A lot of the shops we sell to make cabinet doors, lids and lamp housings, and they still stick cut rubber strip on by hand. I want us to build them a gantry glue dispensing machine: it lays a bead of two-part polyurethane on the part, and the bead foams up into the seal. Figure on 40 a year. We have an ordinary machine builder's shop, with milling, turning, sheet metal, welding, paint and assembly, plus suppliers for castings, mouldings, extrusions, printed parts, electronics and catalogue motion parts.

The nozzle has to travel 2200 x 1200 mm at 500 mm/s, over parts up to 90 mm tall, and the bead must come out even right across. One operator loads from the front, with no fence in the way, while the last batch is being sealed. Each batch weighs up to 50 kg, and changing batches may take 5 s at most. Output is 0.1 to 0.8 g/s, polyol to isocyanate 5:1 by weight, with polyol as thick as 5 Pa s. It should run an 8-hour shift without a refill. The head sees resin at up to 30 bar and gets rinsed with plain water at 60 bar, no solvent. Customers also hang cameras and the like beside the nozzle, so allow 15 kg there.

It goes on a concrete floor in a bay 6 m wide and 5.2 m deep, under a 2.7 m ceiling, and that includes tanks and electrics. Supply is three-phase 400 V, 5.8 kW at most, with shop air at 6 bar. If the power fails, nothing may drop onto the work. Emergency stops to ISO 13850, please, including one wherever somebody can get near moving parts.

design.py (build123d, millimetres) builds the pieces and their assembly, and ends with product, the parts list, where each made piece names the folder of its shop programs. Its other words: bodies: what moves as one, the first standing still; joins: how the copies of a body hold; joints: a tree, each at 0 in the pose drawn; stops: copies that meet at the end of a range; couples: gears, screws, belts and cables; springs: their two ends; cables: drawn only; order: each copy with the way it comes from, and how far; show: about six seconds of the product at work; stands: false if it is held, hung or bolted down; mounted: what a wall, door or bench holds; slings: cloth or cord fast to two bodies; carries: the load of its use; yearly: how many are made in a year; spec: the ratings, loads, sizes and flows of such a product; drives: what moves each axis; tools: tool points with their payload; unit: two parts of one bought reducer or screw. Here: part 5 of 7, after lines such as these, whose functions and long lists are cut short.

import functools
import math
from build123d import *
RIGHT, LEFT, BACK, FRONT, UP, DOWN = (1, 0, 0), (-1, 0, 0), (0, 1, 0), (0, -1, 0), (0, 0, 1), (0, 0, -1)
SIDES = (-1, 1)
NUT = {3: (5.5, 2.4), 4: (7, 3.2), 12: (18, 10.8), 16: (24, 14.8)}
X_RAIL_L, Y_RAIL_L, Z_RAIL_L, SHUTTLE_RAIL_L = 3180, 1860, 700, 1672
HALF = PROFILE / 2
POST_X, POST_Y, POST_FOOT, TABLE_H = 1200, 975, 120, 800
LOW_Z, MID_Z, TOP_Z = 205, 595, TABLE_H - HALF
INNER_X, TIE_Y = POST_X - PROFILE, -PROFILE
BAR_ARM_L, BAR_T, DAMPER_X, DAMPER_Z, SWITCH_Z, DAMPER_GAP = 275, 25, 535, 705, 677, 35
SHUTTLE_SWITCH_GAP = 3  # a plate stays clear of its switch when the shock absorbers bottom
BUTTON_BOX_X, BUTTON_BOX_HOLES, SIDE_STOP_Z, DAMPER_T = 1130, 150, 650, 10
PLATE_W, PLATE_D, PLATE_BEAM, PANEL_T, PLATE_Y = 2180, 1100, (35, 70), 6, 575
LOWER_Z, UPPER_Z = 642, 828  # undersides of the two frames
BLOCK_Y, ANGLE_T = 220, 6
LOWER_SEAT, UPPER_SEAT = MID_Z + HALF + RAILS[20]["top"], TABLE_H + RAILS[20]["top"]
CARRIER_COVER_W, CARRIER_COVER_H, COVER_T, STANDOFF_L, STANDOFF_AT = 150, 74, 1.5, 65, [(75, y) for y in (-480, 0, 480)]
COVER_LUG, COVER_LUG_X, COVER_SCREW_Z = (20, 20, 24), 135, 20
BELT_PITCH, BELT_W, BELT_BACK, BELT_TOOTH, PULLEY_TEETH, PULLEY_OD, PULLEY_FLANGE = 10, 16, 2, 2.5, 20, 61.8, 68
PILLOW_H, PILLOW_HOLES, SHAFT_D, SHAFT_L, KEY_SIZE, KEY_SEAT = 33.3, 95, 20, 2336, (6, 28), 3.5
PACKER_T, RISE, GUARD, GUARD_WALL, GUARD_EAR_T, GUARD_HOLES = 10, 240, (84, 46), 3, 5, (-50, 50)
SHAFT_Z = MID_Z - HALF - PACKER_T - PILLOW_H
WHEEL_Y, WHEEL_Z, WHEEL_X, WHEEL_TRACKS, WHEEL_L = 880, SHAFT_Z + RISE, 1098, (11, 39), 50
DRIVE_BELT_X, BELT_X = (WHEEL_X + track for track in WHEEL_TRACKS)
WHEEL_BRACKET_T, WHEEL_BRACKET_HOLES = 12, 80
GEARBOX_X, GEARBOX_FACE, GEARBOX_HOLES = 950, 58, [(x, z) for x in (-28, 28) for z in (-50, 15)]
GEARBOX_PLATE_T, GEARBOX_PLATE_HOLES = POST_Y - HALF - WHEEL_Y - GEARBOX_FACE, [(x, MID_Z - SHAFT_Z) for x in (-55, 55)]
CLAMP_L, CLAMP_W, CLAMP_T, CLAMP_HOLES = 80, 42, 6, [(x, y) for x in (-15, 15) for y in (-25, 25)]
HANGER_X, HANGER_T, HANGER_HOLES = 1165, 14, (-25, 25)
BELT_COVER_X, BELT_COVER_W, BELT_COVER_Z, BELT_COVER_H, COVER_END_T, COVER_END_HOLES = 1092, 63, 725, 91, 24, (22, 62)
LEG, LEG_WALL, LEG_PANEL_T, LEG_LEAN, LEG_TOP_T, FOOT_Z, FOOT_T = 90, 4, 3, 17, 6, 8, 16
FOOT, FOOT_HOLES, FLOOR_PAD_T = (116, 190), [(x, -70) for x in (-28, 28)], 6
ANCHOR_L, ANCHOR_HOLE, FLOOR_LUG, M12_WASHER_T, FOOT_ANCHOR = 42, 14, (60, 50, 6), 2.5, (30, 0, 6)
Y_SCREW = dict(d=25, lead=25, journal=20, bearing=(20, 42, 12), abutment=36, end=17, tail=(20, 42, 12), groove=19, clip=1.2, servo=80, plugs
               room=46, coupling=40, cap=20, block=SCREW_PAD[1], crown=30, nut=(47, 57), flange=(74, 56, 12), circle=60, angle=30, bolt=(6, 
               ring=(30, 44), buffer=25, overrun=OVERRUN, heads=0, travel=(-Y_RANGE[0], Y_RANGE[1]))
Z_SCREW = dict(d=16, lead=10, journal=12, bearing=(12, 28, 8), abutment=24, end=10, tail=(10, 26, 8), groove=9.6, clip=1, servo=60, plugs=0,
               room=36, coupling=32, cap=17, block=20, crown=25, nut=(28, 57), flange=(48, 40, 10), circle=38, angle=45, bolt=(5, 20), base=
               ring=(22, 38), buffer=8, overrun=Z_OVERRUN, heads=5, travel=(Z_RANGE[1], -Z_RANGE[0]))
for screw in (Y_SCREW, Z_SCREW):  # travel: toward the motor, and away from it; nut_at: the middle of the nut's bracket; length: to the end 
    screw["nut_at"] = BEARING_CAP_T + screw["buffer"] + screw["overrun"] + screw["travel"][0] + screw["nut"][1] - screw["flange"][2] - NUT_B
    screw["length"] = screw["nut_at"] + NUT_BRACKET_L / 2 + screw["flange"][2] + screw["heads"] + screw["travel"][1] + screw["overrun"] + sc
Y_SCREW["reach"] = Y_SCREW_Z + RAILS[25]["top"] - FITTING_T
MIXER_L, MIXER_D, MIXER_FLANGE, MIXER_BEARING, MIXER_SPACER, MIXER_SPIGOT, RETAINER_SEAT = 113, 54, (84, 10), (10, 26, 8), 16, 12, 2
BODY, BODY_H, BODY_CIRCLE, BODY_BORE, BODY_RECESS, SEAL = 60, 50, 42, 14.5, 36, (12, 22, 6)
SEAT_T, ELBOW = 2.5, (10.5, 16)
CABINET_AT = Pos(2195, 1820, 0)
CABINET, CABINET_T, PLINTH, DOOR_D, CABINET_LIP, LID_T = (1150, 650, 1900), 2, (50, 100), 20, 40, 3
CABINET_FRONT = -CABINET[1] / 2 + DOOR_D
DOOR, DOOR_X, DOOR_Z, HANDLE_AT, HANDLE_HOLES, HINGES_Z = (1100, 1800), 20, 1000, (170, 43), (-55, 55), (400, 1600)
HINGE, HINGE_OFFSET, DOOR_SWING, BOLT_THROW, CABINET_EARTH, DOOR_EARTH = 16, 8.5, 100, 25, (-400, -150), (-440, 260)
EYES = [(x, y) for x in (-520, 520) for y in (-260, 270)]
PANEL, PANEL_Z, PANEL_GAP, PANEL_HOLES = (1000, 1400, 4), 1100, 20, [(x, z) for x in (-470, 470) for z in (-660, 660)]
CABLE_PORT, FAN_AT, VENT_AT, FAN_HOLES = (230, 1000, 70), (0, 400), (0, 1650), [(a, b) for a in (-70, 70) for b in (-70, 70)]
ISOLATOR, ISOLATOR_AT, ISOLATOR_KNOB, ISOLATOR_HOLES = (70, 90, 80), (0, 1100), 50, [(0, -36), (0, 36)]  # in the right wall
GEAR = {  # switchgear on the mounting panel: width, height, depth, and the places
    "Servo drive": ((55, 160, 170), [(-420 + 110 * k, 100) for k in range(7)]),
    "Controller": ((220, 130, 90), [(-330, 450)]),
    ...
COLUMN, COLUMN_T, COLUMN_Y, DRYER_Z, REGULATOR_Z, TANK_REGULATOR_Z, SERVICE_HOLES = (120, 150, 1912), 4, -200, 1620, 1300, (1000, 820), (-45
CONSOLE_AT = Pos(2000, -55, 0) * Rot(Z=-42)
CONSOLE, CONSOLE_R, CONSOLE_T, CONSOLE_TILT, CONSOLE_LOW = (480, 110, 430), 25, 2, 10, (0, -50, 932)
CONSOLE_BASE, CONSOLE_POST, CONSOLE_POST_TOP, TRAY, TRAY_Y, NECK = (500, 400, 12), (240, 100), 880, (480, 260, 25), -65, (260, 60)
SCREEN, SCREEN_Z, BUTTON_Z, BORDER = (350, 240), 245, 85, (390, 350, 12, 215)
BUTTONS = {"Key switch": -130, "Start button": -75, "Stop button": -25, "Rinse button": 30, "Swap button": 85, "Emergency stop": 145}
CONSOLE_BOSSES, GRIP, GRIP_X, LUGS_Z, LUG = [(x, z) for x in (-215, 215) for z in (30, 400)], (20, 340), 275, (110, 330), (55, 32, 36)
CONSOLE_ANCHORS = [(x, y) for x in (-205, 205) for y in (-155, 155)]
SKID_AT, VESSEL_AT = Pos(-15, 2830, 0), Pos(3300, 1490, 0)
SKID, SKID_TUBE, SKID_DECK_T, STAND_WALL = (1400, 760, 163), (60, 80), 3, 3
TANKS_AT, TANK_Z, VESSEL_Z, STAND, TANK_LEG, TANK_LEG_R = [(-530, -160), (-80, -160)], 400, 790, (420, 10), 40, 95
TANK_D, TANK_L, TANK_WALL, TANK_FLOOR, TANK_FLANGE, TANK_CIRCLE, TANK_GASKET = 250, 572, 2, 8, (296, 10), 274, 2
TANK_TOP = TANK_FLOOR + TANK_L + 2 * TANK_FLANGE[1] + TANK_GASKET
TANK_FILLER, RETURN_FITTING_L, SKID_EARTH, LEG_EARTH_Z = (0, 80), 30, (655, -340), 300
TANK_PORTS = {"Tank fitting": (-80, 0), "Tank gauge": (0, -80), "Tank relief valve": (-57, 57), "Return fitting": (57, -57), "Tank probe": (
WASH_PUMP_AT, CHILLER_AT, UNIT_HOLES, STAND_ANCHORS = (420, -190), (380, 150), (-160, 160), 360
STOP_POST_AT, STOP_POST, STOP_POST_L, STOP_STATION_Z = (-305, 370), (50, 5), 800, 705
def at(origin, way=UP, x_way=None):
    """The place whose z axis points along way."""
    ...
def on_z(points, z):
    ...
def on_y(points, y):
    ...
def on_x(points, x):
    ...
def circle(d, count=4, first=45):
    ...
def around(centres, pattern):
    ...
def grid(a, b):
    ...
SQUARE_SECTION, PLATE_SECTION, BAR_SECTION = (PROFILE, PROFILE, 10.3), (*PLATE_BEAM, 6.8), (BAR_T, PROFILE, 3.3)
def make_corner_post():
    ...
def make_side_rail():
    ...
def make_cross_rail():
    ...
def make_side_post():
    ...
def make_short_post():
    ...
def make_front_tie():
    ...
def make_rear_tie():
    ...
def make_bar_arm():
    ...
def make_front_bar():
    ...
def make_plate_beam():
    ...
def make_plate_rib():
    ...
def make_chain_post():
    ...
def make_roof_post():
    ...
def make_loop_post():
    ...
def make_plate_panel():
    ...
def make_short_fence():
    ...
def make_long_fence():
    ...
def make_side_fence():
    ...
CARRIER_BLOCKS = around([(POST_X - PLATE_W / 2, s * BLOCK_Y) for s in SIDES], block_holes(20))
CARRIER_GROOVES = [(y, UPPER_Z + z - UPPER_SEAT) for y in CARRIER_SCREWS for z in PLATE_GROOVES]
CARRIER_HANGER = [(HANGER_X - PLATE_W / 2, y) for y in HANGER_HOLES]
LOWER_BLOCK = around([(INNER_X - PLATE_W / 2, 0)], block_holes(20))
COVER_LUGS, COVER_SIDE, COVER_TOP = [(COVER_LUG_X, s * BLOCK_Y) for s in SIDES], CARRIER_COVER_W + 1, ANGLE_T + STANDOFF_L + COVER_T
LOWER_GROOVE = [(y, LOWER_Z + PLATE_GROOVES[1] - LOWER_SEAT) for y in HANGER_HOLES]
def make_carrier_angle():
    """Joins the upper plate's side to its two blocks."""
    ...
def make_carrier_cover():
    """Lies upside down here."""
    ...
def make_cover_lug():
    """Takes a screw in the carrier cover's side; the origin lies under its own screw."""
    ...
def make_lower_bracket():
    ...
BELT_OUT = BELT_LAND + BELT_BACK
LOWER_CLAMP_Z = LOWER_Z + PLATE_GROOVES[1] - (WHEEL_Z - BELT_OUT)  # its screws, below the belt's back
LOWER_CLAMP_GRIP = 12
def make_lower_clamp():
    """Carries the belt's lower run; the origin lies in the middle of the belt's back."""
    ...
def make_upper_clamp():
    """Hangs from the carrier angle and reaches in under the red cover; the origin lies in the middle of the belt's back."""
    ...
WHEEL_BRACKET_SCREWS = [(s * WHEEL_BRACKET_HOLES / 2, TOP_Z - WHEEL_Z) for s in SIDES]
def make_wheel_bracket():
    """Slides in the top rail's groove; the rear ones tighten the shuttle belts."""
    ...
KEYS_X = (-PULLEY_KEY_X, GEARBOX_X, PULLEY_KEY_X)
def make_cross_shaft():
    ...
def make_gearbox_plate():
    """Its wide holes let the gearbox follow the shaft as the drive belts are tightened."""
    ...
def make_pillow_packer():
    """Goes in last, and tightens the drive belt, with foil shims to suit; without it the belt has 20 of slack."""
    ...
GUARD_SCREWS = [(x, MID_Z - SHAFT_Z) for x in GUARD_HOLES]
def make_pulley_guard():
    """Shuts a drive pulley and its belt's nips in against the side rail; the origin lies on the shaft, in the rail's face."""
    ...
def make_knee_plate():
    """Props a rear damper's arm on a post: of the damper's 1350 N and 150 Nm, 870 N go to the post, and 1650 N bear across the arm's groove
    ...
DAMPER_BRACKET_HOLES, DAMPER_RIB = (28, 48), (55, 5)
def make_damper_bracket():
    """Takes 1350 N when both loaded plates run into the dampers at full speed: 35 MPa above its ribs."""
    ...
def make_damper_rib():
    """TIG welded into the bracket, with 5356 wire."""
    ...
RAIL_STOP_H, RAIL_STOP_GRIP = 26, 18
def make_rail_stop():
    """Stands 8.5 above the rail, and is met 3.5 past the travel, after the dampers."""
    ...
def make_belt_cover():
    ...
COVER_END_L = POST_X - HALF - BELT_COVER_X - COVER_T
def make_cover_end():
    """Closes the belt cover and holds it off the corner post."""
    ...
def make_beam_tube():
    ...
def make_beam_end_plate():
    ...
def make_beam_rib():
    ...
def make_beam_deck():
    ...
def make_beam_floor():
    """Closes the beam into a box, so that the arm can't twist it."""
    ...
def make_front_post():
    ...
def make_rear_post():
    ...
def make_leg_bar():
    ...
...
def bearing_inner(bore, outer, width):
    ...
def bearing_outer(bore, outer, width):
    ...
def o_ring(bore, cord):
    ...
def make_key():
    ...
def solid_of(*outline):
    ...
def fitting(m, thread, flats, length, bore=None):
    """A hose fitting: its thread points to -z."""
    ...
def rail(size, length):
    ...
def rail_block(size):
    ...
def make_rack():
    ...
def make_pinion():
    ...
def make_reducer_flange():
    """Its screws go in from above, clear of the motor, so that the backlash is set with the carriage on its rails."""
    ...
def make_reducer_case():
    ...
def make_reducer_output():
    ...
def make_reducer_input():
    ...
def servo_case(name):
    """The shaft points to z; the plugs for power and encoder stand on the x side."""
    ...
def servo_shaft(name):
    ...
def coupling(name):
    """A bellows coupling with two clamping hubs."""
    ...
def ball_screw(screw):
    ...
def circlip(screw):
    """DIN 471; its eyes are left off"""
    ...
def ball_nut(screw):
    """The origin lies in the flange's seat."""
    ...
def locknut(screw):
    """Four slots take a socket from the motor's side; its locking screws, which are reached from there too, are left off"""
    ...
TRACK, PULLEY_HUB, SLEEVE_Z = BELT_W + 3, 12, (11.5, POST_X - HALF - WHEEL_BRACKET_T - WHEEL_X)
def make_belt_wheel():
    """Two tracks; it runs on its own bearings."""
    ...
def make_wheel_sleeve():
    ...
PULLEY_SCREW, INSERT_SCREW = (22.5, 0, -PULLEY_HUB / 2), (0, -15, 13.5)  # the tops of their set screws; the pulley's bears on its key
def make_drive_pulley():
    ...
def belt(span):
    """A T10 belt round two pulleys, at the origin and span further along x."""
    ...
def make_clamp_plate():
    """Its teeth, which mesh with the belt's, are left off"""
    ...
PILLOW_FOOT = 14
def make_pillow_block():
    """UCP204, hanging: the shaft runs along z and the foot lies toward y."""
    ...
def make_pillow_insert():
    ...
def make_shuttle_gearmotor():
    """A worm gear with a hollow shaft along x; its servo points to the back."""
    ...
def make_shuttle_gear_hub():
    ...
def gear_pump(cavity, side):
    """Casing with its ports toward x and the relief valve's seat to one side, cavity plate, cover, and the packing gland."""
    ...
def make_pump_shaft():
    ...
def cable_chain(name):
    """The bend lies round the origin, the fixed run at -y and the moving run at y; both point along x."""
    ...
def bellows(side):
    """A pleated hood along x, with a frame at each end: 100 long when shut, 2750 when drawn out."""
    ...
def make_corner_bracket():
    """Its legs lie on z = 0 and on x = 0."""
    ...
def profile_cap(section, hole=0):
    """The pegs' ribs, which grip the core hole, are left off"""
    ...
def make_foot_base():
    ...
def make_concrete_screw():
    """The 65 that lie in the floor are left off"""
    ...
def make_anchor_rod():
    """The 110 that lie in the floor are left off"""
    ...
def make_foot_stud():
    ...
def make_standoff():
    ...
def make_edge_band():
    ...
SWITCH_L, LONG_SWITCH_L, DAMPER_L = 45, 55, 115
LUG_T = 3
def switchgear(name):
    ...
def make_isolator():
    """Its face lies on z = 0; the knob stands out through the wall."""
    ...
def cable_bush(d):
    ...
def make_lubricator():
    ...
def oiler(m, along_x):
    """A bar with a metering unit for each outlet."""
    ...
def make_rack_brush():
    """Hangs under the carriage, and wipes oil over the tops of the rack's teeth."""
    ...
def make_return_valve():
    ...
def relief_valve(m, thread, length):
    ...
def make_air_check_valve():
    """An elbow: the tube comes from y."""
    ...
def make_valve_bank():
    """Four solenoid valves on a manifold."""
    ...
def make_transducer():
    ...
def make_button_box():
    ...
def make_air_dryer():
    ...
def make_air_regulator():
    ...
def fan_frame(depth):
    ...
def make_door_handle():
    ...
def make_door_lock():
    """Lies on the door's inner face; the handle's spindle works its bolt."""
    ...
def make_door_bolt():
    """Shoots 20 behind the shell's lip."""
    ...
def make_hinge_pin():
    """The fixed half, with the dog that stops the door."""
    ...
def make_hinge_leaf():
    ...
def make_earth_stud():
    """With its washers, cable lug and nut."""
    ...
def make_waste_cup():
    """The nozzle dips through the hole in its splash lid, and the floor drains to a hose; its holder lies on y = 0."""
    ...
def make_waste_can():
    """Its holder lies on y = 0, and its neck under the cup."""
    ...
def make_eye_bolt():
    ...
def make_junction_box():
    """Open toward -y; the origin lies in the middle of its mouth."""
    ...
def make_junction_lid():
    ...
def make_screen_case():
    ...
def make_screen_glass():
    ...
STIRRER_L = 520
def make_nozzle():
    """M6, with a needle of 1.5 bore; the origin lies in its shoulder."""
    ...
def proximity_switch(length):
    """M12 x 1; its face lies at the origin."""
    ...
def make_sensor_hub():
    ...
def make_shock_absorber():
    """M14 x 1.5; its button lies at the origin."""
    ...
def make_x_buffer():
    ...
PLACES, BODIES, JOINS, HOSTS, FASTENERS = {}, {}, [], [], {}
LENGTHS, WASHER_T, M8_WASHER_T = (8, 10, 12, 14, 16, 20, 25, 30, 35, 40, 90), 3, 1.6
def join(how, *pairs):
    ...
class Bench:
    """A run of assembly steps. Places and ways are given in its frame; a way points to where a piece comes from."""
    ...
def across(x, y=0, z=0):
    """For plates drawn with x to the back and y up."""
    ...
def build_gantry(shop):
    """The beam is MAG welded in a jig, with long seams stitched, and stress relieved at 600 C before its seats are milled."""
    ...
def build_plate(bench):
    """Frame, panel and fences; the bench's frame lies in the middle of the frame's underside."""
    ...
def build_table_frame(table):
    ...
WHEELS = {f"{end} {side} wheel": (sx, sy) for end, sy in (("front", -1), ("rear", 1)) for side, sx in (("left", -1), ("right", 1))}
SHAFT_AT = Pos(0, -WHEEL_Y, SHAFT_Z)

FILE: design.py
def build_table(shop):
    table = shop.aside()
    build_table_frame(table)
    for s in SIDES:
        for x, z, body, middle in ((INNER_X, MID_Z + HALF, "lower plate", -PLATE_Y), (POST_X, TABLE_H, "upper plate", PLATE_Y)):
            seat = at((s * x, 0, z), UP, BACK)
            table.rail("Shuttle rail", 20, SHUTTLE_RAIL_L, seat, None, 3)
            table.blocks(20, SHUTTLE_RAIL_L, seat, [middle + t * BLOCK_Y for t in SIDES], body)
        ends = [(s * POST_X, t * (SHUTTLE_RAIL_L / 2 + 10), TABLE_H) for t in SIDES]
        table.put("Rail stop", [Pos(*p) for p in ends])
        table.groove_screws(6, RAIL_STOP_GRIP, ends, UP)

    drive = table.aside(SHAFT_AT)
    shaft = drive.put("Cross shaft", body="cross shaft")
    keys = drive.put("Key", [Pos(x, 0, SHAFT_D / 2 - KEY_SEAT) for x in KEYS_X], UP, 10, "cross shaft")
    drive.step(drive.copies("Shuttle gearmotor", Pos(GEARBOX_X, 0, 0)) + drive.copies("Shuttle gear hub", at((GEARBOX_X, 0, 0), RIGHT, UP), "cross shaft"), RIGHT, 280)
    guards = [at((s * (INNER_X - HALF), 0, 0), (-s, 0, 0), (0, -s, 0)) for s in SIDES]
    for s, guard in zip(SIDES, guards):
        drive.put("Pulley guard", guard, (s, 0, 0), 100)
        pulley = drive.within(at((s * WHEEL_X, 0, 0), (s, 0, 0), UP), "cross shaft")
        pulley.put("Drive pulley", Location(), UP, 100)
        pulley.screws(6, 10, [PULLEY_SCREW], RIGHT, "Set screw")
    join("press", *[(shaft, key) for key in keys])  # P9
    join("press", (shaft, "Shuttle gear hub-1"))  # a push fit on its key, located by the gearbox plate
    mount = table.within(SHAFT_AT * at((GEARBOX_X, -GEARBOX_FACE, 0), FRONT))
    mount.put("Gearbox plate", Location(), DOWN)
    mount.groove_screws(6, GEARBOX_PLATE_T, on_z(GEARBOX_PLATE_HOLES, GEARBOX_PLATE_T), DOWN)
    table.fit("shuttle drive", drive, DOWN, 130, then=[(0, 60, 0), (2 * POST_X + 50, 0, 0)])
    mount.put("Heavy washer", [Pos(*p, GEARBOX_PLATE_T) for p in GEARBOX_HOLES], UP, 10)
    mount.screws(6, 25, on_z(GEARBOX_HOLES, GEARBOX_PLATE_T + WASHER_T), UP)

    lower = table.aside(Pos(0, -PLATE_Y, LOWER_Z), "lower plate")
    build_plate(lower)
    feet, clamps = [], []
    for s in SIDES:
        out = (s, 0, 0)
        for t in SIDES:
            feet += [lower.within(at((s * PLATE_W / 2, t * BLOCK_Y, LOWER_SEAT - LOWER_Z), UP, out))]
            feet[-1].put("Lower bracket", Location(), RIGHT)
            feet[-1].groove_screws(6, ANGLE_T, on_x(LOWER_GROOVE, 0), RIGHT)
        clamp = lower.within(at((s * BELT_X, 0, WHEEL_Z - BELT_OUT - LOWER_Z), UP, out))
        clamp.put("Lower clamp", Location(), RIGHT)
        clamp.groove_screws(6, LOWER_CLAMP_GRIP, [(PLATE_W / 2 - BELT_X, y, LOWER_CLAMP_Z) for y in HANGER_HOLES], RIGHT)
        clamps += [table.within(clamp.frame, "lower plate")]
    table.fit("lower plate", lower, UP, 200)
    for foot in feet:
        table.within(foot.frame, "lower plate").screws(5, 12, on_z(LOWER_BLOCK, ANGLE_T), UP)

    for body, (sx, sy) in WHEELS.items():
        axle = table.within(at((sx * WHEEL_X, sy * WHEEL_Y, WHEEL_Z), (sx, 0, 0), (0, sx, 0)))
        axle.put("Wheel bracket", Pos(0, 0, SLEEVE_Z[1]), DOWN, 20)
        axle.groove_screws(6, WHEEL_BRACKET_T, on_z(WHEEL_BRACKET_SCREWS, SLEEVE_Z[1] + WHEEL_BRACKET_T), DOWN)
        axle.unit([("Wheel sleeve", None), ("Belt wheel", body)], Location(), BACK, 80)
        axle.screws(10, 65, [(0, 0, SLEEVE_Z[0])], DOWN, then=[(0, 0, -40)])
    for s in SIDES:
        table.put("Drive belt", at((s * DRIVE_BELT_X, -WHEEL_Y, SHAFT_Z), RIGHT, UP), None)
        table.put("Shuttle belt", across(s * BELT_X, -WHEEL_Y, WHEEL_Z), None)
    for s, guard in zip(SIDES, guards):  # the endless drive belts have gone over the shaft's free ends: now its bearings follow
        end = table.within(SHAFT_AT)
        end.unit([("Pillow block", None), ("Pillow insert", "cross shaft")], across(s * INNER_X), (s, 0, 0), 50)
        end.within(across(s * INNER_X), "cross shaft").screws(5, 5, [INSERT_SCREW], FRONT, "Set screw")
        end.put("Pillow packer", at((s * INNER_X, 0, PILLOW_H), UP, BACK), (s, 0, 0), 50)
        end.within(guard).groove_screws(6, GUARD_EAR_T, on_z(GUARD_SCREWS, 0), UP)
    pillows, grip = [(s * INNER_X, t * PILLOW_HOLES / 2 - WHEEL_Y) for s in SIDES for t in SIDES], PACKER_T + PILLOW_FOOT
    table.put("Heavy washer", [at(p, DOWN) for p in on_z(pillows, MID_Z - HALF - grip)], DOWN, 40)
    table.groove_screws(6, grip + WASHER_T, on_z(pillows, MID_Z - HALF), DOWN)

    upper = table.aside(Pos(0, PLATE_Y, UPPER_Z), "upper plate")
    build_plate(upper)
    carriers = []
    for s in SIDES:
        carrier = upper.within(at((s * PLATE_W / 2, 0, UPPER_SEAT - UPPER_Z), UP, (s, 0, 0)))
        carrier.put("Carrier angle", Location(), RIGHT)
        carrier.groove_screws(6, ANGLE_T, on_x(CARRIER_GROOVES, 0), RIGHT)
        hanger = Pos(BELT_X - PLATE_W / 2, 0, WHEEL_Z + BELT_OUT - UPPER_SEAT)
        carrier.put("Upper clamp", hanger, DOWN)
        carrier.screws(6, 16, on_z(CARRIER_HANGER, ANGLE_T), UP)
        carriers += [table.within(carrier.frame, "upper plate")]
        clamps += [carriers[-1].within(hanger * Rot(X=180))]
    table.fit("upper plate", upper, UP, 100)
    for clamp in clamps:
        inward = [(-130, 0, 0)]
        clamp.put("Clamp plate", Location(), UP, 12, then=inward * (clamp.body == "upper plate"))
        clamp.screws(5, 20, on_z(CLAMP_HOLES, BELT_BACK + BELT_TOOTH + CLAMP_T), UP, then=inward * (clamp.body == "upper plate"))
    for carrier in carriers:
        carrier.screws(5, 12, on_z(CARRIER_BLOCKS, ANGLE_T), UP)
        carrier.put("Standoff", [Pos(x, y, ANGLE_T) for x, y in STANDOFF_AT], UP, 10)
        carrier.put("Cover lug", [Pos(x, y, ANGLE_T) for x, y in COVER_LUGS], UP, 10)
        carrier.screws(5, 30, on_z(COVER_LUGS, ANGLE_T + COVER_LUG[2]), UP)
        carrier.put("Carrier cover", at((COVER_SIDE - CARRIER_COVER_W / 2, 0, COVER_TOP), DOWN), UP, 80)
        carrier.screws(5, 10, on_z(STANDOFF_AT, COVER_TOP), UP, "Button screw")
        carrier.screws(4, 8, [(COVER_SIDE, y, COVER_SCREW_Z) for _, y in COVER_LUGS], RIGHT, "Button screw")
    for s in SIDES:
        cover = table.within(at((s * BELT_COVER_X, 0, BELT_COVER_Z), UP, (s, 0, 0)))
        cover.put("Belt cover", Location(), (0, -s, 0), 2 * POST_Y + 60)
        for t in SIDES:
            cover.put("Cover end", Pos(COVER_T, t * POST_Y, 0), (0, t, 0), 40)
        cover.groove_screws(6, COVER_T + COVER_END_L, [(COVER_T + COVER_END_L, t * POST_Y, z) for t in SIDES for z in COVER_END_HOLES], LEFT)
    for sx in SIDES:
        for sy in SIDES:
            stop = table.within(at((sx * DAMPER_X, sy * (PLATE_Y + PLATE_D / 2 + DAMPER_GAP), MID_Z + HALF), UP, (0, sy, 0)))
            weld = stop.aside()
            angle = weld.put("Damper bracket")
            join("weld", *[(angle, rib) for rib in weld.put("Damper rib", [at((DAMPER_T, s * (HALF - DAMPER_RIB[1]), DAMPER_T), FRONT) for s in SIDES])])
            stop.fit(angle.lower(), weld)
            stop.put("Heavy washer", [Pos(x, 0, DAMPER_T) for x in DAMPER_BRACKET_HOLES], UP, 10)
            stop.groove_screws(6, DAMPER_T + WASHER_T, [(x, 0, 0) for x in DAMPER_BRACKET_HOLES], UP)
            stop.put("Shock absorber", at((-DAMPER_GAP, 0, DAMPER_Z - MID_Z - HALF), RIGHT), RIGHT, 50)
            stop.put("Damper nut", at((DAMPER_T, 0, DAMPER_Z - MID_Z - HALF), RIGHT), RIGHT, 80)
            if sx > 0:
                stop.switches("Long proximity switch", [(SHUTTLE_SWITCH_GAP - DAMPER_GAP, 0, SWITCH_Z - MID_Z - HALF)], RIGHT, DAMPER_GAP - SHUTTLE_SWITCH_GAP + DAMPER_T)
    shop.fit("table", table, FRONT, 500)
    shop.put("Concrete screw", [Pos(x, y, 0) * Rot(Z=45) * Pos(*FOOT_ANCHOR) for x, y in grid(2 * POST_X, 2 * POST_Y)], UP, 25, then=[(60, 60, 0)])


PANEL_FACE = at((0, CABINET[1] / 2 - CABINET_T - PANEL_GAP - PANEL[2], PANEL_Z), FRONT)
HINGE_AT = (DOOR_X - DOOR[0] / 2 - HINGE_OFFSET, CABINET_FRONT - HINGE_OFFSET)
DOOR_INSIDE = CABINET_T - CABINET[1] / 2


def build_cabinet(shop):
    """The shell is stitch welded, MAG."""
    case, (w, d, h) = shop.aside(CABINET_AT), CABINET
    floor = case.put("Cabinet floor", Pos(0, 0, PLINTH[1]))
    tubes = case.put("Plinth tube", [across(-w / 2, y, PLINTH[1] / 2) for y in (CABINET_FRONT + PLINTH[0] / 2, (d - PLINTH[0]) / 2)], DOWN)
    reach = FLOOR_LUG[0] - FLOOR_LUG[1] / 2
    anchors = case.lugs(tubes, [at((s * 450, y, 0), UP, (0, s, 0)) for s, y in ((-1, CABINET_FRONT - reach), (1, d / 2 + reach))])
    shell = case.put("Cabinet shell")
    bosses = case.within(PANEL_FACE).put("Panel boss", [Pos(x, z, -PANEL[2] - PANEL_GAP) for x, z in PANEL_HOLES])
    roof = case.put("Cabinet roof", Pos(0, 0, CABINET_HIGH))
    side = Pos(-w / 2, COLUMN_Y, 0)
    column = case.put("Service column", side, LEFT)
    cap = case.put("Column cap", side * Pos(0, 0, COLUMN[2]))
    join("weld", *[(floor, other) for other in (*tubes, shell)], *[(other, shell) for other in (*bosses, roof, column)], (column, cap))
    case.earth(floor, (*CABINET_EARTH, CABINET_LOW), UP)
    case.bush(CABLE_PORT[2], floor, (*FLOOR_PORTS[0], CABINET_LOW), UP)
    case.bush(CABLE_PORT[2], shell, (-w / 2, *CABLE_PORT[:2]), LEFT)
    case.put("Mains gland", Pos(*FLOOR_PORTS[1], CABINET_LOW), UP, 20)
    case.put("Gland nut", at((*FLOOR_PORTS[1], PLINTH[1]), DOWN), DOWN, 20)
    case.put("Eye bolt", [Pos(x, y, h) for x, y in EYES], UP, 25)
    for x, y in EYES:
        case.put("Nut M12", at((x, y, CABINET_HIGH), DOWN), DOWN, 25, then=[(-x / 4, 0, 0)])
    for piece, (y, z) in (("Filter fan", FAN_AT), ("Exhaust filter", VENT_AT)):
        case.put(piece, across(w / 2, y, z), RIGHT)
        case.screws(4, 10, on_x(around([(y, z)], FAN_HOLES), w / 2 - CABINET_T), LEFT)
    for piece, place in (("Air dryer", at((-COLUMN[0], 35, DRYER_Z), LEFT, FRONT)), ("Air regulator", at((-COLUMN[0], 35, REGULATOR_Z), LEFT, FRONT)),
                         *[("Tank regulator", at((-COLUMN[0] / 2, COLUMN[1] / 2, z), BACK, LEFT)) for z in TANK_REGULATOR_Z]):
        wall = case.within(side * place)
        wall.put(piece)
        wall.screws(4, 8, [(0, u, LUG_T) for u in SERVICE_HOLES], UP)
    panel = case.aside(PANEL_FACE)
    panel.put("Mounting panel", Pos(0, 0, -PANEL[2]))
    for name, (_, spots) in GEAR.items():
        panel.put(name, [Pos(x, z, 0) for x, z in spots])
        panel.screws(4, 8, on_z(around(spots, gear_holes(name)), LUG_T), UP)
    case.fit("mounting panel", panel, FRONT, d)
    case.within(PANEL_FACE).screws(8, 16, on_z(PANEL_HOLES, 0), UP)
    case.put("Isolator", across(w / 2 - CABINET_T, *ISOLATOR_AT), LEFT, 100, then=[(0, -d, 0)])
    case.screws(4, 10, on_x(around([ISOLATOR_AT], ISOLATOR_HOLES), w / 2), RIGHT)
    door = case.aside(body="door")
    leaf = door.put("Cabinet door", at((DOOR_X, -d / 2, DOOR_Z), BACK))
    handle = (DOOR_X + HANDLE_AT[0], DOOR_Z + HANDLE_AT[1])
    door.earth(leaf, (DOOR_EARTH[0], DOOR_INSIDE, DOOR_EARTH[1]), BACK)
    lock, _ = door.unit([("Door lock", None), ("Door bolt", "door bolt")], at((handle[0], DOOR_INSIDE, handle[1]), BACK), BACK, 30)
    join("weld", (leaf, lock))  # it is screwed to weld studs
    door.put("Door handle", at((handle[0], -d / 2, handle[1]), FRONT), FRONT)
    door.screws(5, 10, on_y(around([handle], [(0, z) for z in HANDLE_HOLES]), CABINET_T - d / 2), BACK)
    case.fit("door", door, LEFT, BOLT_THROW, then=[(0, -80, 0)])
    for z in HINGES_Z:
        fixed, moving = case.unit([("Hinge pin", None), ("Hinge leaf", "door")], Pos(*HINGE_AT, z), FRONT, 30)
        join("weld", (fixed, shell), (moving, leaf))
    shop.fit("cabinet", case, RIGHT, 200)
    shop.within(CABINET_AT).anchors(anchors, FLOOR_LUG[2])


CONSOLE_FACE = at(CONSOLE_LOW, (0, math.cos(math.radians(CONSOLE_TILT)), -math.sin(math.radians(CONSOLE_TILT))), LEFT)


def build_console(shop):
    """The stand is MAG welded, the housing TIG welded."""
    stand = shop.aside(CONSOLE_AT)
    chain = [stand.put("Console base"), stand.put("Console post", Pos(0, 0, CONSOLE_BASE[2])), stand.put("Keyboard tray", Pos(0, TRAY_Y, CONSOLE_POST_TOP)),
             stand.put("Console neck", Pos(0, 0, CONSOLE_POST_TOP + CONSOLE_T))]
    case = stand.aside(CONSOLE_FACE)
    front = case.put("Console front")
    bosses = case.put("Console boss", [Pos(x, z, LID_T) for x, z in CONSOLE_BOSSES])
    frame = case.put("Console frame", Location(), UP, CONSOLE[1] + 10)
    sole = case.put("Console sole", at((0, CONSOLE_T, 0), BACK), UP, CONSOLE[1])
    stand.fit("console housing", case)
    join("weld", *zip(chain, [*chain[1:], frame]), *[(front, other) for other in (*bosses, frame, sole)], (frame, sole))
    stand.bush(POST_PORT[1], chain[1], (0, CONSOLE_POST[1] / 2, CONSOLE_BASE[2] + POST_PORT[0]), BACK)
    face = stand.within(CONSOLE_FACE)
    face.bush(CONSOLE_PORT, sole, (0, CONSOLE_T + CONSOLE_SOLE[2], CONSOLE_PORT_Z), BACK, [(0, 0, CONSOLE[1])])
    for s in SIDES:
        lugs = [at((s * GRIP_X, z, LUG_Z), BACK, (s, 0, 0)) for z in LUGS_Z]
        face.put("Grip lug", lugs, (s, 0, 0))
        face.screws(6, 12, [(s * (CONSOLE[0] / 2 - CONSOLE_T), z, LUG_Z) for z in LUGS_Z], (-s, 0, 0))
        face.put("Grip", at((s * GRIP_X, (sum(LUGS_Z) - GRIP[1]) / 2, LUG_Z), BACK), BACK, GRIP[1])
        for lug in lugs:
            face.within(lug).screws(5, 6, [(0, GRIP[0] / 2 + 6, 0)], BACK, "Set screw")
    join("glue", face.unit([("Touch screen", None), ("Screen glass", None)], Pos(0, SCREEN_Z, 0), DOWN, 60))  # bonded by its maker
    face.screws(4, 8, on_z(SCREEN_HOLES, LID_T), UP)
    join("glue", (front, face.put("Console border", Pos(0, BORDER[3], 0), DOWN, 15)))
    for name, x in BUTTONS.items():
        face.put(name, Pos(-x, BUTTON_Z, 0), DOWN, 25)
    face.put("Contact block", [Pos(-x, BUTTON_Z, LID_T) for x in BUTTONS.values()], UP, CONSOLE[1])
    face.put("Console back", Pos(0, 0, CONSOLE[1] - LID_T), UP, 15)
    face.screws(5, 10, on_z(CONSOLE_BOSSES, CONSOLE[1]), UP, "Button screw")
    shop.fit("console", stand, RIGHT, 200)
    shop.within(CONSOLE_AT).anchors(CONSOLE_ANCHORS, CONSOLE_BASE[2])


TANK_PLACES = [SKID_AT * Pos(x, y, TANK_Z) for x, y in TANKS_AT] + [VESSEL_AT * Pos(0, 0, VESSEL_Z)]
TANK_NAMES = ("polyol", "isocyanate", "rinse")
STOP_STATION = at((0, 0, STOP_STATION_Z), BACK, UP)


def weld_tank(bench, name, base, leg, leg_length):
    """TIG welded all round, with 309L wire where the legs are mild steel."""
    legs = bench.put(leg, [Pos(x, y, -leg_length) for x, y in circle(2 * TANK_LEG_R, 3, 240)])
    can = bench.aside()
    parts = [can.put("Tank floor"), can.put("Tank shell", Pos(0, 0, TANK_FLOOR)), can.put("Tank flange", Pos(0, 0, TANK_FLOOR + TANK_L))]
    bench.fit(f"{name} tank", can)
    join("weld", *zip(parts, parts[1:]), *[(a, b) for a in legs for b in (base, parts[0])])


def fit_tank(bench, name):
    bench.put("Outlet valve", at((0, 0, 0), DOWN), DOWN, 15)
    bench.put("Tank gasket", Pos(0, 0, TANK_TOP - TANK_FLANGE[1] - TANK_GASKET))
    lid = bench.aside(Pos(0, 0, TANK_TOP))
    lid.put("Tank lid", Pos(0, 0, -TANK_FLANGE[1]))
    lid.unit([("Stirrer motor", None), ("Stirrer shaft", f"{name} stirrer")], Location(), UP, STIRRER_L + 10)
    lid.put("Stirrer paddle", Pos(0, 0, -STIRRER_L), DOWN, 30, f"{name} stirrer")
    lid.put("Filler plug", Pos(*TANK_FILLER, 0), UP, 15)
    for piece, port in TANK_PORTS.items():
        lid.put(piece, Pos(*port, 0), UP, 460 if piece == "Tank probe" else 15)
    bench.fit(f"{name} lid", lid, UP, STIRRER_L + 30)
    bench.screws(8, 20, on_z(circle(TANK_CIRCLE, 6, 0), TANK_TOP), UP)


def build_tanks(shop):
    skid, (length, d, h), w = shop.aside(SKID_AT), SKID, SKID_TUBE[0]
    deck = skid.put("Skid deck", Pos(0, 0, h - SKID_DECK_T))
    z = SKID_LOW + SKID_TUBE[1] / 2
    tubes = skid.put("Skid post", [Pos(x, y, 0) for x, y in grid(length - w, d - w)], DOWN)
    tubes += skid.put("Skid rail", [across(w - length / 2, s * (d - w) / 2, z) for s in SIDES], DOWN, 90)
    tubes += skid.put("Skid cross", [at((x, w - d / 2, z), BACK) for x in ((w - length) / 2, -305, (length - w) / 2)], DOWN, 90)
    join("weld", *[(deck, tube) for tube in tubes])
    runners = skid.put("Skid cross", [at((s * (length - w) / 2, w - d / 2, SKID_LOW / 2), BACK) for s in SIDES], DOWN, 90)
    join("weld", *zip(runners, tubes[-3::2]))
    anchors = skid.lugs(tubes[1:4:2], [at((s * (length - w) / 2, d / 2 + FLOOR_LUG[0] - FLOOR_LUG[1] / 2, 0), UP, BACK) for s in SIDES])
    skid.earth(deck, (*SKID_EARTH, h), UP)
    join("weld", (deck, skid.put("Stop post", Pos(*STOP_POST_AT, h) * Rot(Z=180) * Pos(-STOP_POST[0] / 2, 0, 0))))
    tanks = [skid.within(Pos(x, y, TANK_Z)) for x, y in TANKS_AT]
    for tank, name in zip(tanks, TANK_NAMES):
        weld_tank(tank, name, deck, "Tank leg", TANK_Z - h)
    for tank, name in zip(tanks, TANK_NAMES):
        fit_tank(tank, name)
    for piece, spot in (("Wash pump", WASH_PUMP_AT), ("Temperature unit", CHILLER_AT)):
        skid.put(piece, Pos(*spot, h))
        feet = around([spot], [(x, 0) for x in UNIT_HOLES])
        skid.screws(6, 14, on_z(feet, h + LUG_T), UP)
        skid.put("Lock nut M6", [at(p, DOWN) for p in on_z(feet, h - SKID_DECK_T)], DOWN, 15)
    station, bolts = skid.within(Pos(*STOP_POST_AT, h) * STOP_STATION), [(s * BUTTON_BOX_HOLES / 2, 0) for s in SIDES]
    station.put("Stop station")
    station.screws(6, 16, on_z(bolts, LUG_T), UP)
    station.put("Lock nut M6", [at(p, DOWN) for p in on_z(bolts, -STOP_POST[1])], DOWN, 15)
    shop.fit("skid", skid, BACK, 300)
    shop.within(SKID_AT).anchors(anchors, FLOOR_LUG[2])
    stand = shop.aside(VESSEL_AT)
    foot, vessel = stand.put("Vessel foot"), stand.within(Pos(0, 0, VESSEL_Z))
    weld_tank(vessel, TANK_NAMES[2], foot, "Vessel leg", VESSEL_Z - STAND[1])
    fit_tank(vessel, TANK_NAMES[2])
    shop.fit("rinse vessel", stand, RIGHT, 200)
    shop.within(VESSEL_AT).anchors(circle(STAND_ANCHORS, 3, 60), STAND[1])


SHOP = Bench("frame")
for build in (build_gantry, build_table, build_cabinet, build_console, build_tanks):
    build(SHOP)


def placed(shape, piece):
    return [place * shape for place in PLACES[piece]]


if __name__ == "__main__":
    assembly = Compound(children=[
        *placed(make_beam_tube(), "Beam tube"),  # Beam tube
        *placed(make_beam_rib(), "Beam rib"),  # Beam rib
        *placed(make_beam_deck(), "Beam deck"),  # Beam deck
        *placed(make_beam_floor(), "Beam floor"),  # Beam floor
        *placed(make_beam_end_plate(), "Beam end plate"),  # Beam end plate
        *placed(make_front_post(), "Front post"),  # Front post
        *placed(make_leg_bar(), "Leg bar"),  # Leg bar
        *placed(make_rear_post(), "Rear post"),  # Rear post
        *placed(make_leg_panel(), "Leg panel"),  # Leg panel
        *placed(make_leg_head_plate(), "Leg head plate"),  # Leg head plate
        *placed(make_leg_top_plate(), "Leg top plate"),  # Leg top plate
        *placed(make_foot_plate(), "Foot plate"),  # Foot plate
        *placed(make_end_cap(), "End cap"),  # End cap
        *placed(make_brace(), "Brace"),  # Brace
        *placed(make_gusset(), "Gusset"),  # Gusset
        *placed(make_earth_stud(), "Earth stud"),  # Earth stud
        *placed(make_rail_pad(), "Rail pad"),  # Rail pad
        *placed(make_rack_pad(), "Rack pad"),  # Rack pad
        *placed(make_stop_block(), "Stop block"),  # Stop block
        *placed(make_trough_bracket(), "Trough bracket"),  # Trough bracket
        *placed(make_trough(), "Trough"),  # Trough
        *placed(nut(16, *NUT[16]), "Nut M16"),  # Nut M16
        *placed(screw_shape("Bolt", 16, 50), "Bolt M16x50"),  # Bolt M16x50
        *placed(make_floor_pad(), "Floor pad"),  # Floor pad
        *placed(ring(13, 30, FOOT_Z - FLOOR_PAD_T), "Foot shim"),  # Foot shim
        *placed(make_anchor_rod(), "Anchor rod"),  # Anchor rod
        *placed(ring(13, 24, M12_WASHER_T), "Washer M12"),  # Washer M12
        *placed(rail(30, X_RAIL_L), "X rail"),  # X rail
        *placed(screw_shape("Screw", 8, 25), "Screw M8x25"),  # Screw M8x25
        *placed(rail_block(30), "Block 30"),  # Block 30
        *placed(make_rack(), "Rack"),  # Rack
        *placed(screw_shape("Screw", 6, 30), "Screw M6x30"),  # Screw M6x30
        *placed(make_x_buffer(), "X buffer"),  # X buffer
        *placed(make_carriage_plate(), "Carriage plate"),  # Carriage plate
        *placed(cable_bush(25), "Cable bush 25"),  # Cable bush 25
        *placed(proximity_switch(SWITCH_L), "Proximity switch"),  # Proximity switch
        *placed(nut(12, 18, 6), "Sensor nut"),  # Sensor nut
        *placed(proximity_switch(LONG_SWITCH_L), "Long proximity switch"),  # Long proximity switch
        *placed(make_sensor_hub(), "Sensor hub"),  # Sensor hub
        *placed(screw_shape("Screw", 6, 16), "Screw M6x16"),  # Screw M6x16
        *placed(make_striker(), "Striker"),  # Striker
        *placed(make_reducer_flange(), "Reducer flange"),  # Reducer flange
        *placed(make_reducer_case(), "Reducer case"),  # Reducer case
        *placed(make_reducer_output(), "Reducer output"),  # Reducer output
        *placed(make_reducer_input(), "Reducer input"),  # Reducer input
        *placed(make_pinion(), "Pinion"),  # Pinion
        *placed(ring(6.6, 28, WASHER_T), "End washer"),  # End washer
        *placed(servo_case("X servo"), "X servo"),  # X servo
        *placed(servo_shaft("X servo"), "X servo shaft"),  # X servo shaft
        *placed(screw_shape("Screw", 6, 20), "Screw M6x20"),  # Screw M6x20
        *placed(screw_shape("Screw", 3, 10), "Screw M3x10"),  # Screw M3x10
        *placed(make_lubricator(), "Lubricator"),  # Lubricator

        *placed(oiler(6, False), "Oil distributor"),  # Oil distributor
        *placed(make_rack_brush(), "Rack brush"),  # Rack brush
        *placed(make_fitting_plate(), "Fitting plate"),  # Fitting plate
        *placed(make_chain_post(), "Chain post"),  # Chain post
        *placed(screw_shape("Screw", 12, 40), "Screw M12x40"),  # Screw M12x40
        *placed(make_arm_deck(), "Arm deck"),  # Arm deck
        *placed(make_screw_pad(), "Screw pad"),  # Screw pad
        *placed(make_arm_tie(), "Arm tie"),  # Arm tie
        *placed(make_arm_rib(), "Arm rib"),  # Arm rib
        *placed(make_arm_side(), "Arm side"),  # Arm side
        *placed(make_arm_front(), "Arm front"),  # Arm front
        *placed(make_arm_rear(), "Arm rear"),  # Arm rear
        *placed(make_arm_pad(), "Arm pad"),  # Arm pad
        *placed(make_switch_dog(), "Switch dog"),  # Switch dog
        *placed(cable_bush(40), "Cable bush 40"),  # Cable bush 40
        *placed(make_pump_bracket(), "Pump bracket"),  # Pump bracket
        *placed(gear_pump(12, -1), "Polyol pump"),  # Polyol pump
        *placed(make_pump_shaft(), "Polyol pump shaft"),  # Polyol pump shaft
        *placed(screw_shape("Screw", 5, 30), "Screw M5x30"),  # Screw M5x30
        *placed(coupling("Pump coupling"), "Pump coupling"),  # Pump coupling
        *placed(servo_case("Pump gearmotor"), "Pump gearmotor"),  # Pump gearmotor
        *placed(servo_shaft("Pump gearmotor"), "Pump gearmotor shaft"),  # Pump gearmotor shaft
        *placed(screw_shape("Screw", 5, 16), "Screw M5x16"),  # Screw M5x16
        *placed(gear_pump(4, 1), "Isocyanate pump"),  # Isocyanate pump
        *placed(relief_valve(10, 8, 28), "Pump relief valve"),  # Pump relief valve
        *placed(make_pump_shaft(), "Isocyanate pump shaft"),  # Isocyanate pump shaft
        *placed(make_roof_post(), "Roof post"),  # Roof post
        *placed(screw_shape("Screw", 12, 30), "Screw M12x30"),  # Screw M12x30
        *placed(make_loop_post(), "Loop post"),  # Loop post
        *placed(ball_screw(Y_SCREW), "Y ball screw"),  # Y ball screw
        *placed(ball_nut(Y_SCREW), "Y ball nut"),  # Y ball nut
        *placed(make_y_nut_bracket(), "Y nut bracket"),  # Y nut bracket
        *placed(screw_shape("Screw", 5, 20), "Screw M5x20"),  # Screw M5x20
        *placed(make_y_motor_housing(), "Y motor housing"),  # Y motor housing
        *placed(bearing_inner(*Y_SCREW["bearing"]), "Y thrust bearing inner ring"),  # Y thrust bearing inner ring
        *placed(bearing_outer(*Y_SCREW["bearing"]), "Y thrust bearing outer ring"),  # Y thrust bearing outer ring
        *placed(make_y_bearing_cap(), "Y bearing cap"),  # Y bearing cap
        *placed(screw_shape("Screw", 4, 12), "Screw M4x12"),  # Screw M4x12
        *placed(ring(*Y_SCREW["ring"], Y_SCREW["buffer"]), "Y buffer"),  # Y buffer
        *placed(ring(*Z_SCREW["ring"], Z_SCREW["buffer"]), "Ring buffer"),  # Ring buffer
        *placed(locknut(Y_SCREW), "Y locknut"),  # Y locknut
        *placed(coupling("Y coupling"), "Y coupling"),  # Y coupling
        *placed(servo_case("Y servo"), "Y servo"),  # Y servo
        *placed(servo_shaft("Y servo"), "Y servo shaft"),  # Y servo shaft
        *placed(make_y_end_block(), "Y end block"),  # Y end block
        *placed(bearing_inner(*Y_SCREW["tail"]), "Y tail bearing inner ring"),  # Y tail bearing inner ring
        *placed(bearing_outer(*Y_SCREW["tail"]), "Y tail bearing outer ring"),  # Y tail bearing outer ring
        *placed(circlip(Y_SCREW), "Y circlip"),  # Y circlip
        *placed(rail(25, Y_RAIL_L), "Y rail"),  # Y rail
        *placed(screw_shape("Screw", 6, 25), "Screw M6x25"),  # Screw M6x25
        *placed(rail_block(25), "Block 25"),  # Block 25
        *placed(ring(6.4, 17, WASHER_T), "Heavy washer"),  # Heavy washer
        *placed(ring(8.4, 16, M8_WASHER_T), "Washer M8"),  # Washer M8
        *placed(screw_shape("Screw", 8, 35), "Screw M8x35"),  # Screw M8x35
        *placed(screw_shape("Screw", 8, 40), "Screw M8x40"),  # Screw M8x40
        *placed(screw_shape("Screw", 8, 30), "Screw M8x30"),  # Screw M8x30
        *placed(make_z_base(), "Z base"),  # Z base
        *placed(make_z_riser(), "Z riser"),  # Z riser
        *placed(ball_screw(Z_SCREW), "Z ball screw"),  # Z ball screw
        *placed(ball_nut(Z_SCREW), "Z ball nut"),  # Z ball nut
        *placed(make_z_nut_bracket(), "Z nut bracket"),  # Z nut bracket
        *placed(make_z_motor_housing(), "Z motor housing"),  # Z motor housing
        *placed(bearing_inner(*Z_SCREW["bearing"]), "Z thrust bearing inner ring"),  # Z thrust bearing inner ring
        *placed(bearing_outer(*Z_SCREW["bearing"]), "Z thrust bearing outer ring"),  # Z thrust bearing outer ring
        *placed(make_z_bearing_cap(), "Z bearing cap"),  # Z bearing cap
        *placed(locknut(Z_SCREW), "Z locknut"),  # Z locknut
        *placed(coupling("Z coupling"), "Z coupling"),  # Z coupling
        *placed(servo_case("Z servo"), "Z servo"),  # Z servo
        *placed(servo_shaft("Z servo"), "Z servo shaft"),  # Z servo shaft
        *placed(make_z_end_block(), "Z end block"),  # Z end block
        *placed(bearing_inner(*Z_SCREW["tail"]), "Z tail bearing inner ring"),  # Z tail bearing inner ring
        *placed(bearing_outer(*Z_SCREW["tail"]), "Z tail bearing outer ring"),  # Z tail bearing outer ring
        *placed(circlip(Z_SCREW), "Z circlip"),  # Z circlip
        *placed(rail(15, Z_RAIL_L), "Z rail"),  # Z rail
        *placed(screw_shape("Screw", 4, 16), "Screw M4x16"),  # Screw M4x16
        *placed(rail_block(15), "Block 15"),  # Block 15
        *placed(screw_shape("Screw", 8, 20), "Screw M8x20"),  # Screw M8x20
        *placed(make_z_slide(), "Z slide"),  # Z slide
        *placed(make_transducer(), "Pressure transducer"),  # Pressure transducer
        *placed(make_return_valve(), "Return valve"),  # Return valve
        *placed(oiler(5, True), "Slide oil distributor"),  # Slide oil distributor
        *placed(screw_shape("Screw", 5, 12), "Screw M5x12"),  # Screw M5x12
        *placed(pin(6, 24), "Dowel"),  # Dowel
        *placed(make_head_bracket(), "Head bracket"),  # Head bracket
        *placed(make_mixer_housing(), "Mixer housing"),  # Mixer housing
        *placed(make_mixer_shaft(), "Mixer shaft"),  # Mixer shaft
        *placed(bearing_inner(*MIXER_BEARING), "Mixer bearing inner ring"),  # Mixer bearing inner ring
        *placed(bearing_outer(*MIXER_BEARING), "Mixer bearing outer ring"),  # Mixer bearing outer ring
        *placed(make_inner_spacer(), "Inner spacer"),  # Inner spacer
        *placed(make_outer_spacer(), "Outer spacer"),  # Outer spacer
        *placed(ring(10, 14.5, 1), "Shim ring"),  # Shim ring
        *placed(nut(10, 16, 5), "Mixer nut"),  # Mixer nut
        *placed(coupling("Mixer coupling"), "Mixer coupling"),  # Mixer coupling
        *placed(servo_case("Mixer servo"), "Mixer servo"),  # Mixer servo
        *placed(servo_shaft("Mixer servo"), "Mixer servo shaft"),  # Mixer servo shaft
        *placed(make_head_body(), "Head body"),  # Head body
        *placed(ring(*SEAL), "Lip seal"),  # Lip seal
        *placed(make_seal_retainer(), "Seal retainer"),  # Seal retainer
        *placed(screw_shape("Screw", 4, 50), "Screw M4x50"),  # Screw M4x50
        *placed(make_mixer_rotor(), "Mixer rotor"),  # Mixer rotor
        *placed(o_ring(19, 1.5), "Chamber gasket"),  # Chamber gasket
        *placed(make_mixing_chamber(), "Mixing chamber"),  # Mixing chamber
        *placed(make_chamber_collar(), "Chamber collar"),  # Chamber collar
        *placed(make_nozzle(), "Nozzle"),  # Nozzle
        *placed(make_air_check_valve(), "Air check valve"),  # Air check valve
        *placed(make_valve_body(), "Valve body"),  # Valve body
        *placed(solid_of((1.5, 0), (5.95, 0), (5.95, SEAT_T), (2.5, SEAT_T), (1.5, SEAT_T - 0.5)), "Valve seat"),  # Valve seat
        *placed(ring(3.2, 7, 0.5), "Seal washer"),  # Seal washer
        *placed(o_ring(3, 2.5), "Needle seal"),  # Needle seal
        *placed(make_needle_guide(), "Needle guide"),  # Needle guide
        *placed(make_valve_piston(), "Valve piston"),  # Valve piston
        *placed(o_ring(19, 1.5), "Piston seal"),  # Piston seal
        *placed(make_valve_needle(), "Valve needle"),  # Valve needle
        *placed(nut(3, *NUT[3]), "Nut M3"),  # Nut M3
        *placed(make_valve_spring(), "Valve spring"),  # Valve spring
        *placed(make_valve_cap(), "Valve cap"),  # Valve cap
        *placed(nut(6, 10, 3), "Thin nut M6"),  # Thin nut M6
        *placed(ring(14.1, 20, 1), "Valve washer"),  # Valve washer
        *placed(fitting(8, 5, 11, 18), "Resin fitting"),  # Resin fitting
        *placed(fitting(5, 3.5, 10, 16), "Air fitting"),  # Air fitting
        *placed(make_valve_bank(), "Valve bank"),  # Valve bank
        *placed(screw_shape("Screw", 6, 10), "Screw M6x10"),  # Screw M6x10
        *placed(cable_chain("Y chain"), "Y chain"),  # Y chain
        *placed(hammer_nut(6), "Hammer nut M6"),  # Hammer nut M6
        *placed(screw_shape("Screw", 6, 12), "Screw M6x12"),  # Screw M6x12
        *placed(cable_chain("Z chain"), "Z chain"),  # Z chain
        *placed(make_roof(), "Roof"),  # Roof
        *placed(make_box_angle(), "Box angle"),  # Box angle
        *placed(make_junction_box(), "Junction box"),  # Junction box
        *placed(screw_shape("Screw", 6, 8), "Screw M6x8"),  # Screw M6x8
        *placed(make_valve_board(), "Valve board"),  # Valve board
        *placed(screw_shape("Screw", 3, 8), "Screw M3x8"),  # Screw M3x8
        *placed(fitting(20, 8, 24, 22), "Cable gland"),  # Cable gland
        *placed(make_junction_lid(), "Junction lid"),  # Junction lid
        *placed(screw_shape("Screw", 4, 10), "Screw M4x10"),  # Screw M4x10
        *placed(cable_chain("X chain"), "X chain"),  # X chain
        *placed(nut(6, 10, 7), "Lock nut M6"),  # Lock nut M6
        *placed(make_chain_arm(), "Chain arm"),  # Chain arm
        *placed(bellows(-1), "Left bellows"),  # Left bellows
        *placed(bellows(1), "Right bellows"),  # Right bellows
        *placed(make_corner_post(), "Corner post"),  # Corner post
        *placed(make_cross_rail(), "Cross rail"),  # Cross rail
        *placed(make_side_rail(), "Side rail"),  # Side rail
        *placed(make_front_tie(), "Front tie"),  # Front tie
        *placed(make_rear_tie(), "Rear tie"),  # Rear tie
        *placed(make_side_post(), "Side post"),  # Side post
        *placed(make_short_post(), "Short post"),  # Short post
        *placed(make_corner_bracket(), "Corner bracket"),  # Corner bracket
        *placed(make_bar_arm(), "Bar arm"),  # Bar arm
        *placed(make_knee_plate(), "Knee plate"),  # Knee plate
        *placed(profile_cap(SQUARE_SECTION), "Post cap"),  # Post cap
        *placed(make_front_bar(), "Front bar"),  # Front bar
        *placed(profile_cap(BAR_SECTION), "Bar cap"),  # Bar cap
        *placed(profile_cap(SQUARE_SECTION, 12.5), "Foot cap"),  # Foot cap
        *placed(nut(12, 18, 6), "Thin nut M12"),  # Thin nut M12
        *placed(make_foot_stud(), "Foot stud"),  # Foot stud
        *placed(make_foot_base(), "Foot base"),  # Foot base
        *placed(make_waste_cup(), "Waste cup"),  # Waste cup
        *placed(make_waste_can(), "Waste can"),  # Waste can
        *placed(make_concrete_screw(), "Concrete screw"),  # Concrete screw
        *placed(ring(6.4, 14, WASHER_T), "Earth lug"),  # Earth lug
        *placed(make_button_box(), "Button box"),  # Button box
        *placed(rail(20, SHUTTLE_RAIL_L), "Shuttle rail"),  # Shuttle rail
        *placed(hammer_nut(5), "Hammer nut M5"),  # Hammer nut M5
        *placed(rail_block(20), "Block 20"),  # Block 20
        *placed(make_rail_stop(), "Rail stop"),  # Rail stop
        *placed(make_cross_shaft(), "Cross shaft"),  # Cross shaft
        *placed(make_key(), "Key"),  # Key
        *placed(make_shuttle_gearmotor(), "Shuttle gearmotor"),  # Shuttle gearmotor
        *placed(make_shuttle_gear_hub(), "Shuttle gear hub"),  # Shuttle gear hub
        *placed(make_drive_pulley(), "Drive pulley"),  # Drive pulley
        *placed(screw_shape("Set screw", 6, 10), "Set screw M6x10"),  # Set screw M6x10
        *placed(make_pillow_block(), "Pillow block"),  # Pillow block
        *placed(make_pillow_insert(), "Pillow insert"),  # Pillow insert
        *placed(make_pillow_packer(), "Pillow packer"),  # Pillow packer
        *placed(make_pulley_guard(), "Pulley guard"),  # Pulley guard
        *placed(screw_shape("Screw", 6, 35), "Screw M6x35"),  # Screw M6x35
        *placed(screw_shape("Set screw", 5, 5), "Set screw M5x5"),  # Set screw M5x5
        *placed(make_gearbox_plate(), "Gearbox plate"),  # Gearbox plate
        *placed(make_plate_beam(), "Plate beam"),  # Plate beam
        *placed(make_plate_rib(), "Plate rib"),  # Plate rib
        *placed(profile_cap(PLATE_SECTION), "Plate cap"),  # Plate cap
        *placed(make_plate_panel(), "Plate panel"),  # Plate panel
        *placed(screw_shape("Countersunk screw", 6, 14), "Countersunk screw M6x14"),  # Countersunk screw M6x14
        *placed(make_edge_band(), "Edge band"),  # Edge band
        *placed(make_short_fence(), "Short fence"),  # Short fence
        *placed(make_long_fence(), "Long fence"),  # Long fence
        *placed(make_side_fence(), "Side fence"),  # Side fence
        *placed(make_lower_bracket(), "Lower bracket"),  # Lower bracket
        *placed(screw_shape("Screw", 6, 14), "Screw M6x14"),  # Screw M6x14
        *placed(make_lower_clamp(), "Lower clamp"),  # Lower clamp
        *placed(make_wheel_bracket(), "Wheel bracket"),  # Wheel bracket
        *placed(make_wheel_sleeve(), "Wheel sleeve"),  # Wheel sleeve
        *placed(make_belt_wheel(), "Belt wheel"),  # Belt wheel
        *placed(screw_shape("Screw", 10, 65), "Screw M10x65"),  # Screw M10x65
        *placed(belt(RISE), "Drive belt"),  # Drive belt
        *placed(belt(2 * WHEEL_Y), "Shuttle belt"),  # Shuttle belt
        *placed(make_carrier_angle(), "Carrier angle"),  # Carrier angle
        *placed(make_upper_clamp(), "Upper clamp"),  # Upper clamp
        *placed(make_clamp_plate(), "Clamp plate"),  # Clamp plate
        *placed(make_standoff(), "Standoff"),  # Standoff
        *placed(make_cover_lug(), "Cover lug"),  # Cover lug
        *placed(screw_shape("Button screw", 4, 8), "Button screw M4x8"),  # Button screw M4x8
        *placed(make_carrier_cover(), "Carrier cover"),  # Carrier cover
        *placed(screw_shape("Button screw", 5, 10), "Button screw M5x10"),  # Button screw M5x10
        *placed(make_belt_cover(), "Belt cover"),  # Belt cover
        *placed(make_cover_end(), "Cover end"),  # Cover end
        *placed(screw_shape("Screw", 6, 90), "Screw M6x90"),  # Screw M6x90
        *placed(make_damper_bracket(), "Damper bracket"),  # Damper bracket
        *placed(make_damper_rib(), "Damper rib"),  # Damper rib
        *placed(make_shock_absorber(), "Shock absorber"),  # Shock absorber
        *placed(nut(14, 21, 7), "Damper nut"),  # Damper nut
        *placed(make_cabinet_floor(), "Cabinet floor"),  # Cabinet floor
        *placed(make_plinth_tube(), "Plinth tube"),  # Plinth tube
        *placed(make_floor_lug(), "Floor lug"),  # Floor lug
        *placed(make_cabinet_shell(), "Cabinet shell"),  # Cabinet shell
        *placed(make_panel_boss(), "Panel boss"),  # Panel boss
        *placed(make_cabinet_roof(), "Cabinet roof"),  # Cabinet roof
        *placed(make_service_column(), "Service column"),  # Service column
        *placed(make_column_cap(), "Column cap"),  # Column cap
        *placed(cable_bush(70), "Cable bush 70"),  # Cable bush 70
        *placed(fitting(25, 12, 30, 28, 16.2), "Mains gland"),  # Mains gland
        *placed(nut(25, 32, 6), "Gland nut"),  # Gland nut
        *placed(make_eye_bolt(), "Eye bolt"),  # Eye bolt
        *placed(nut(12, *NUT[12]), "Nut M12"),  # Nut M12
        *placed(fan_frame(45), "Filter fan"),  # Filter fan
        *placed(fan_frame(14), "Exhaust filter"),  # Exhaust filter
        *placed(make_air_dryer(), "Air dryer"),  # Air dryer
        *placed(screw_shape("Screw", 4, 8), "Screw M4x8"),  # Screw M4x8
        *placed(make_air_regulator(), "Air regulator"),  # Air regulator
        *placed(make_air_regulator(), "Tank regulator"),  # Tank regulator
        *placed(make_mounting_panel(), "Mounting panel"),  # Mounting panel
        *placed(switchgear("Servo drive"), "Servo drive"),  # Servo drive
        *placed(switchgear("Controller"), "Controller"),  # Controller
        *placed(switchgear("Power supply"), "Power supply"),  # Power supply
        *placed(switchgear("Safety relay"), "Safety relay"),  # Safety relay
        *placed(switchgear("Contactor"), "Contactor"),  # Contactor
        *placed(switchgear("Breaker"), "Breaker"),  # Breaker
        *placed(switchgear("Mains filter"), "Mains filter"),  # Mains filter
        *placed(switchgear("Terminal row"), "Terminal row"),  # Terminal row
        *placed(switchgear("Signal terminals"), "Signal terminals"),  # Signal terminals
        *placed(switchgear("Motor starter"), "Motor starter"),  # Motor starter
        *placed(screw_shape("Screw", 8, 16), "Screw M8x16"),  # Screw M8x16
        *placed(make_isolator(), "Isolator"),  # Isolator
        *placed(make_cabinet_door(), "Cabinet door"),  # Cabinet door
        *placed(make_door_lock(), "Door lock"),  # Door lock
        *placed(make_door_bolt(), "Door bolt"),  # Door bolt
        *placed(make_door_handle(), "Door handle"),  # Door handle
        *placed(screw_shape("Screw", 5, 10), "Screw M5x10"),  # Screw M5x10
        *placed(make_hinge_pin(), "Hinge pin"),  # Hinge pin
        *placed(make_hinge_leaf(), "Hinge leaf"),  # Hinge leaf
        *placed(make_console_base(), "Console base"),  # Console base
        *placed(make_console_post(), "Console post"),  # Console post
        *placed(make_keyboard_tray(), "Keyboard tray"),  # Keyboard tray
        *placed(make_console_neck(), "Console neck"),  # Console neck
        *placed(make_console_front(), "Console front"),  # Console front
        *placed(make_console_boss(), "Console boss"),  # Console boss
        *placed(make_console_frame(), "Console frame"),  # Console frame
        *placed(make_console_sole(), "Console sole"),  # Console sole
        *placed(make_grip_lug(), "Grip lug"),  # Grip lug
        *placed(make_grip(), "Grip"),  # Grip
        *placed(screw_shape("Set screw", 5, 6), "Set screw M5x6"),  # Set screw M5x6
        *placed(make_screen_case(), "Touch screen"),  # Touch screen
        *placed(make_screen_glass(), "Screen glass"),  # Screen glass
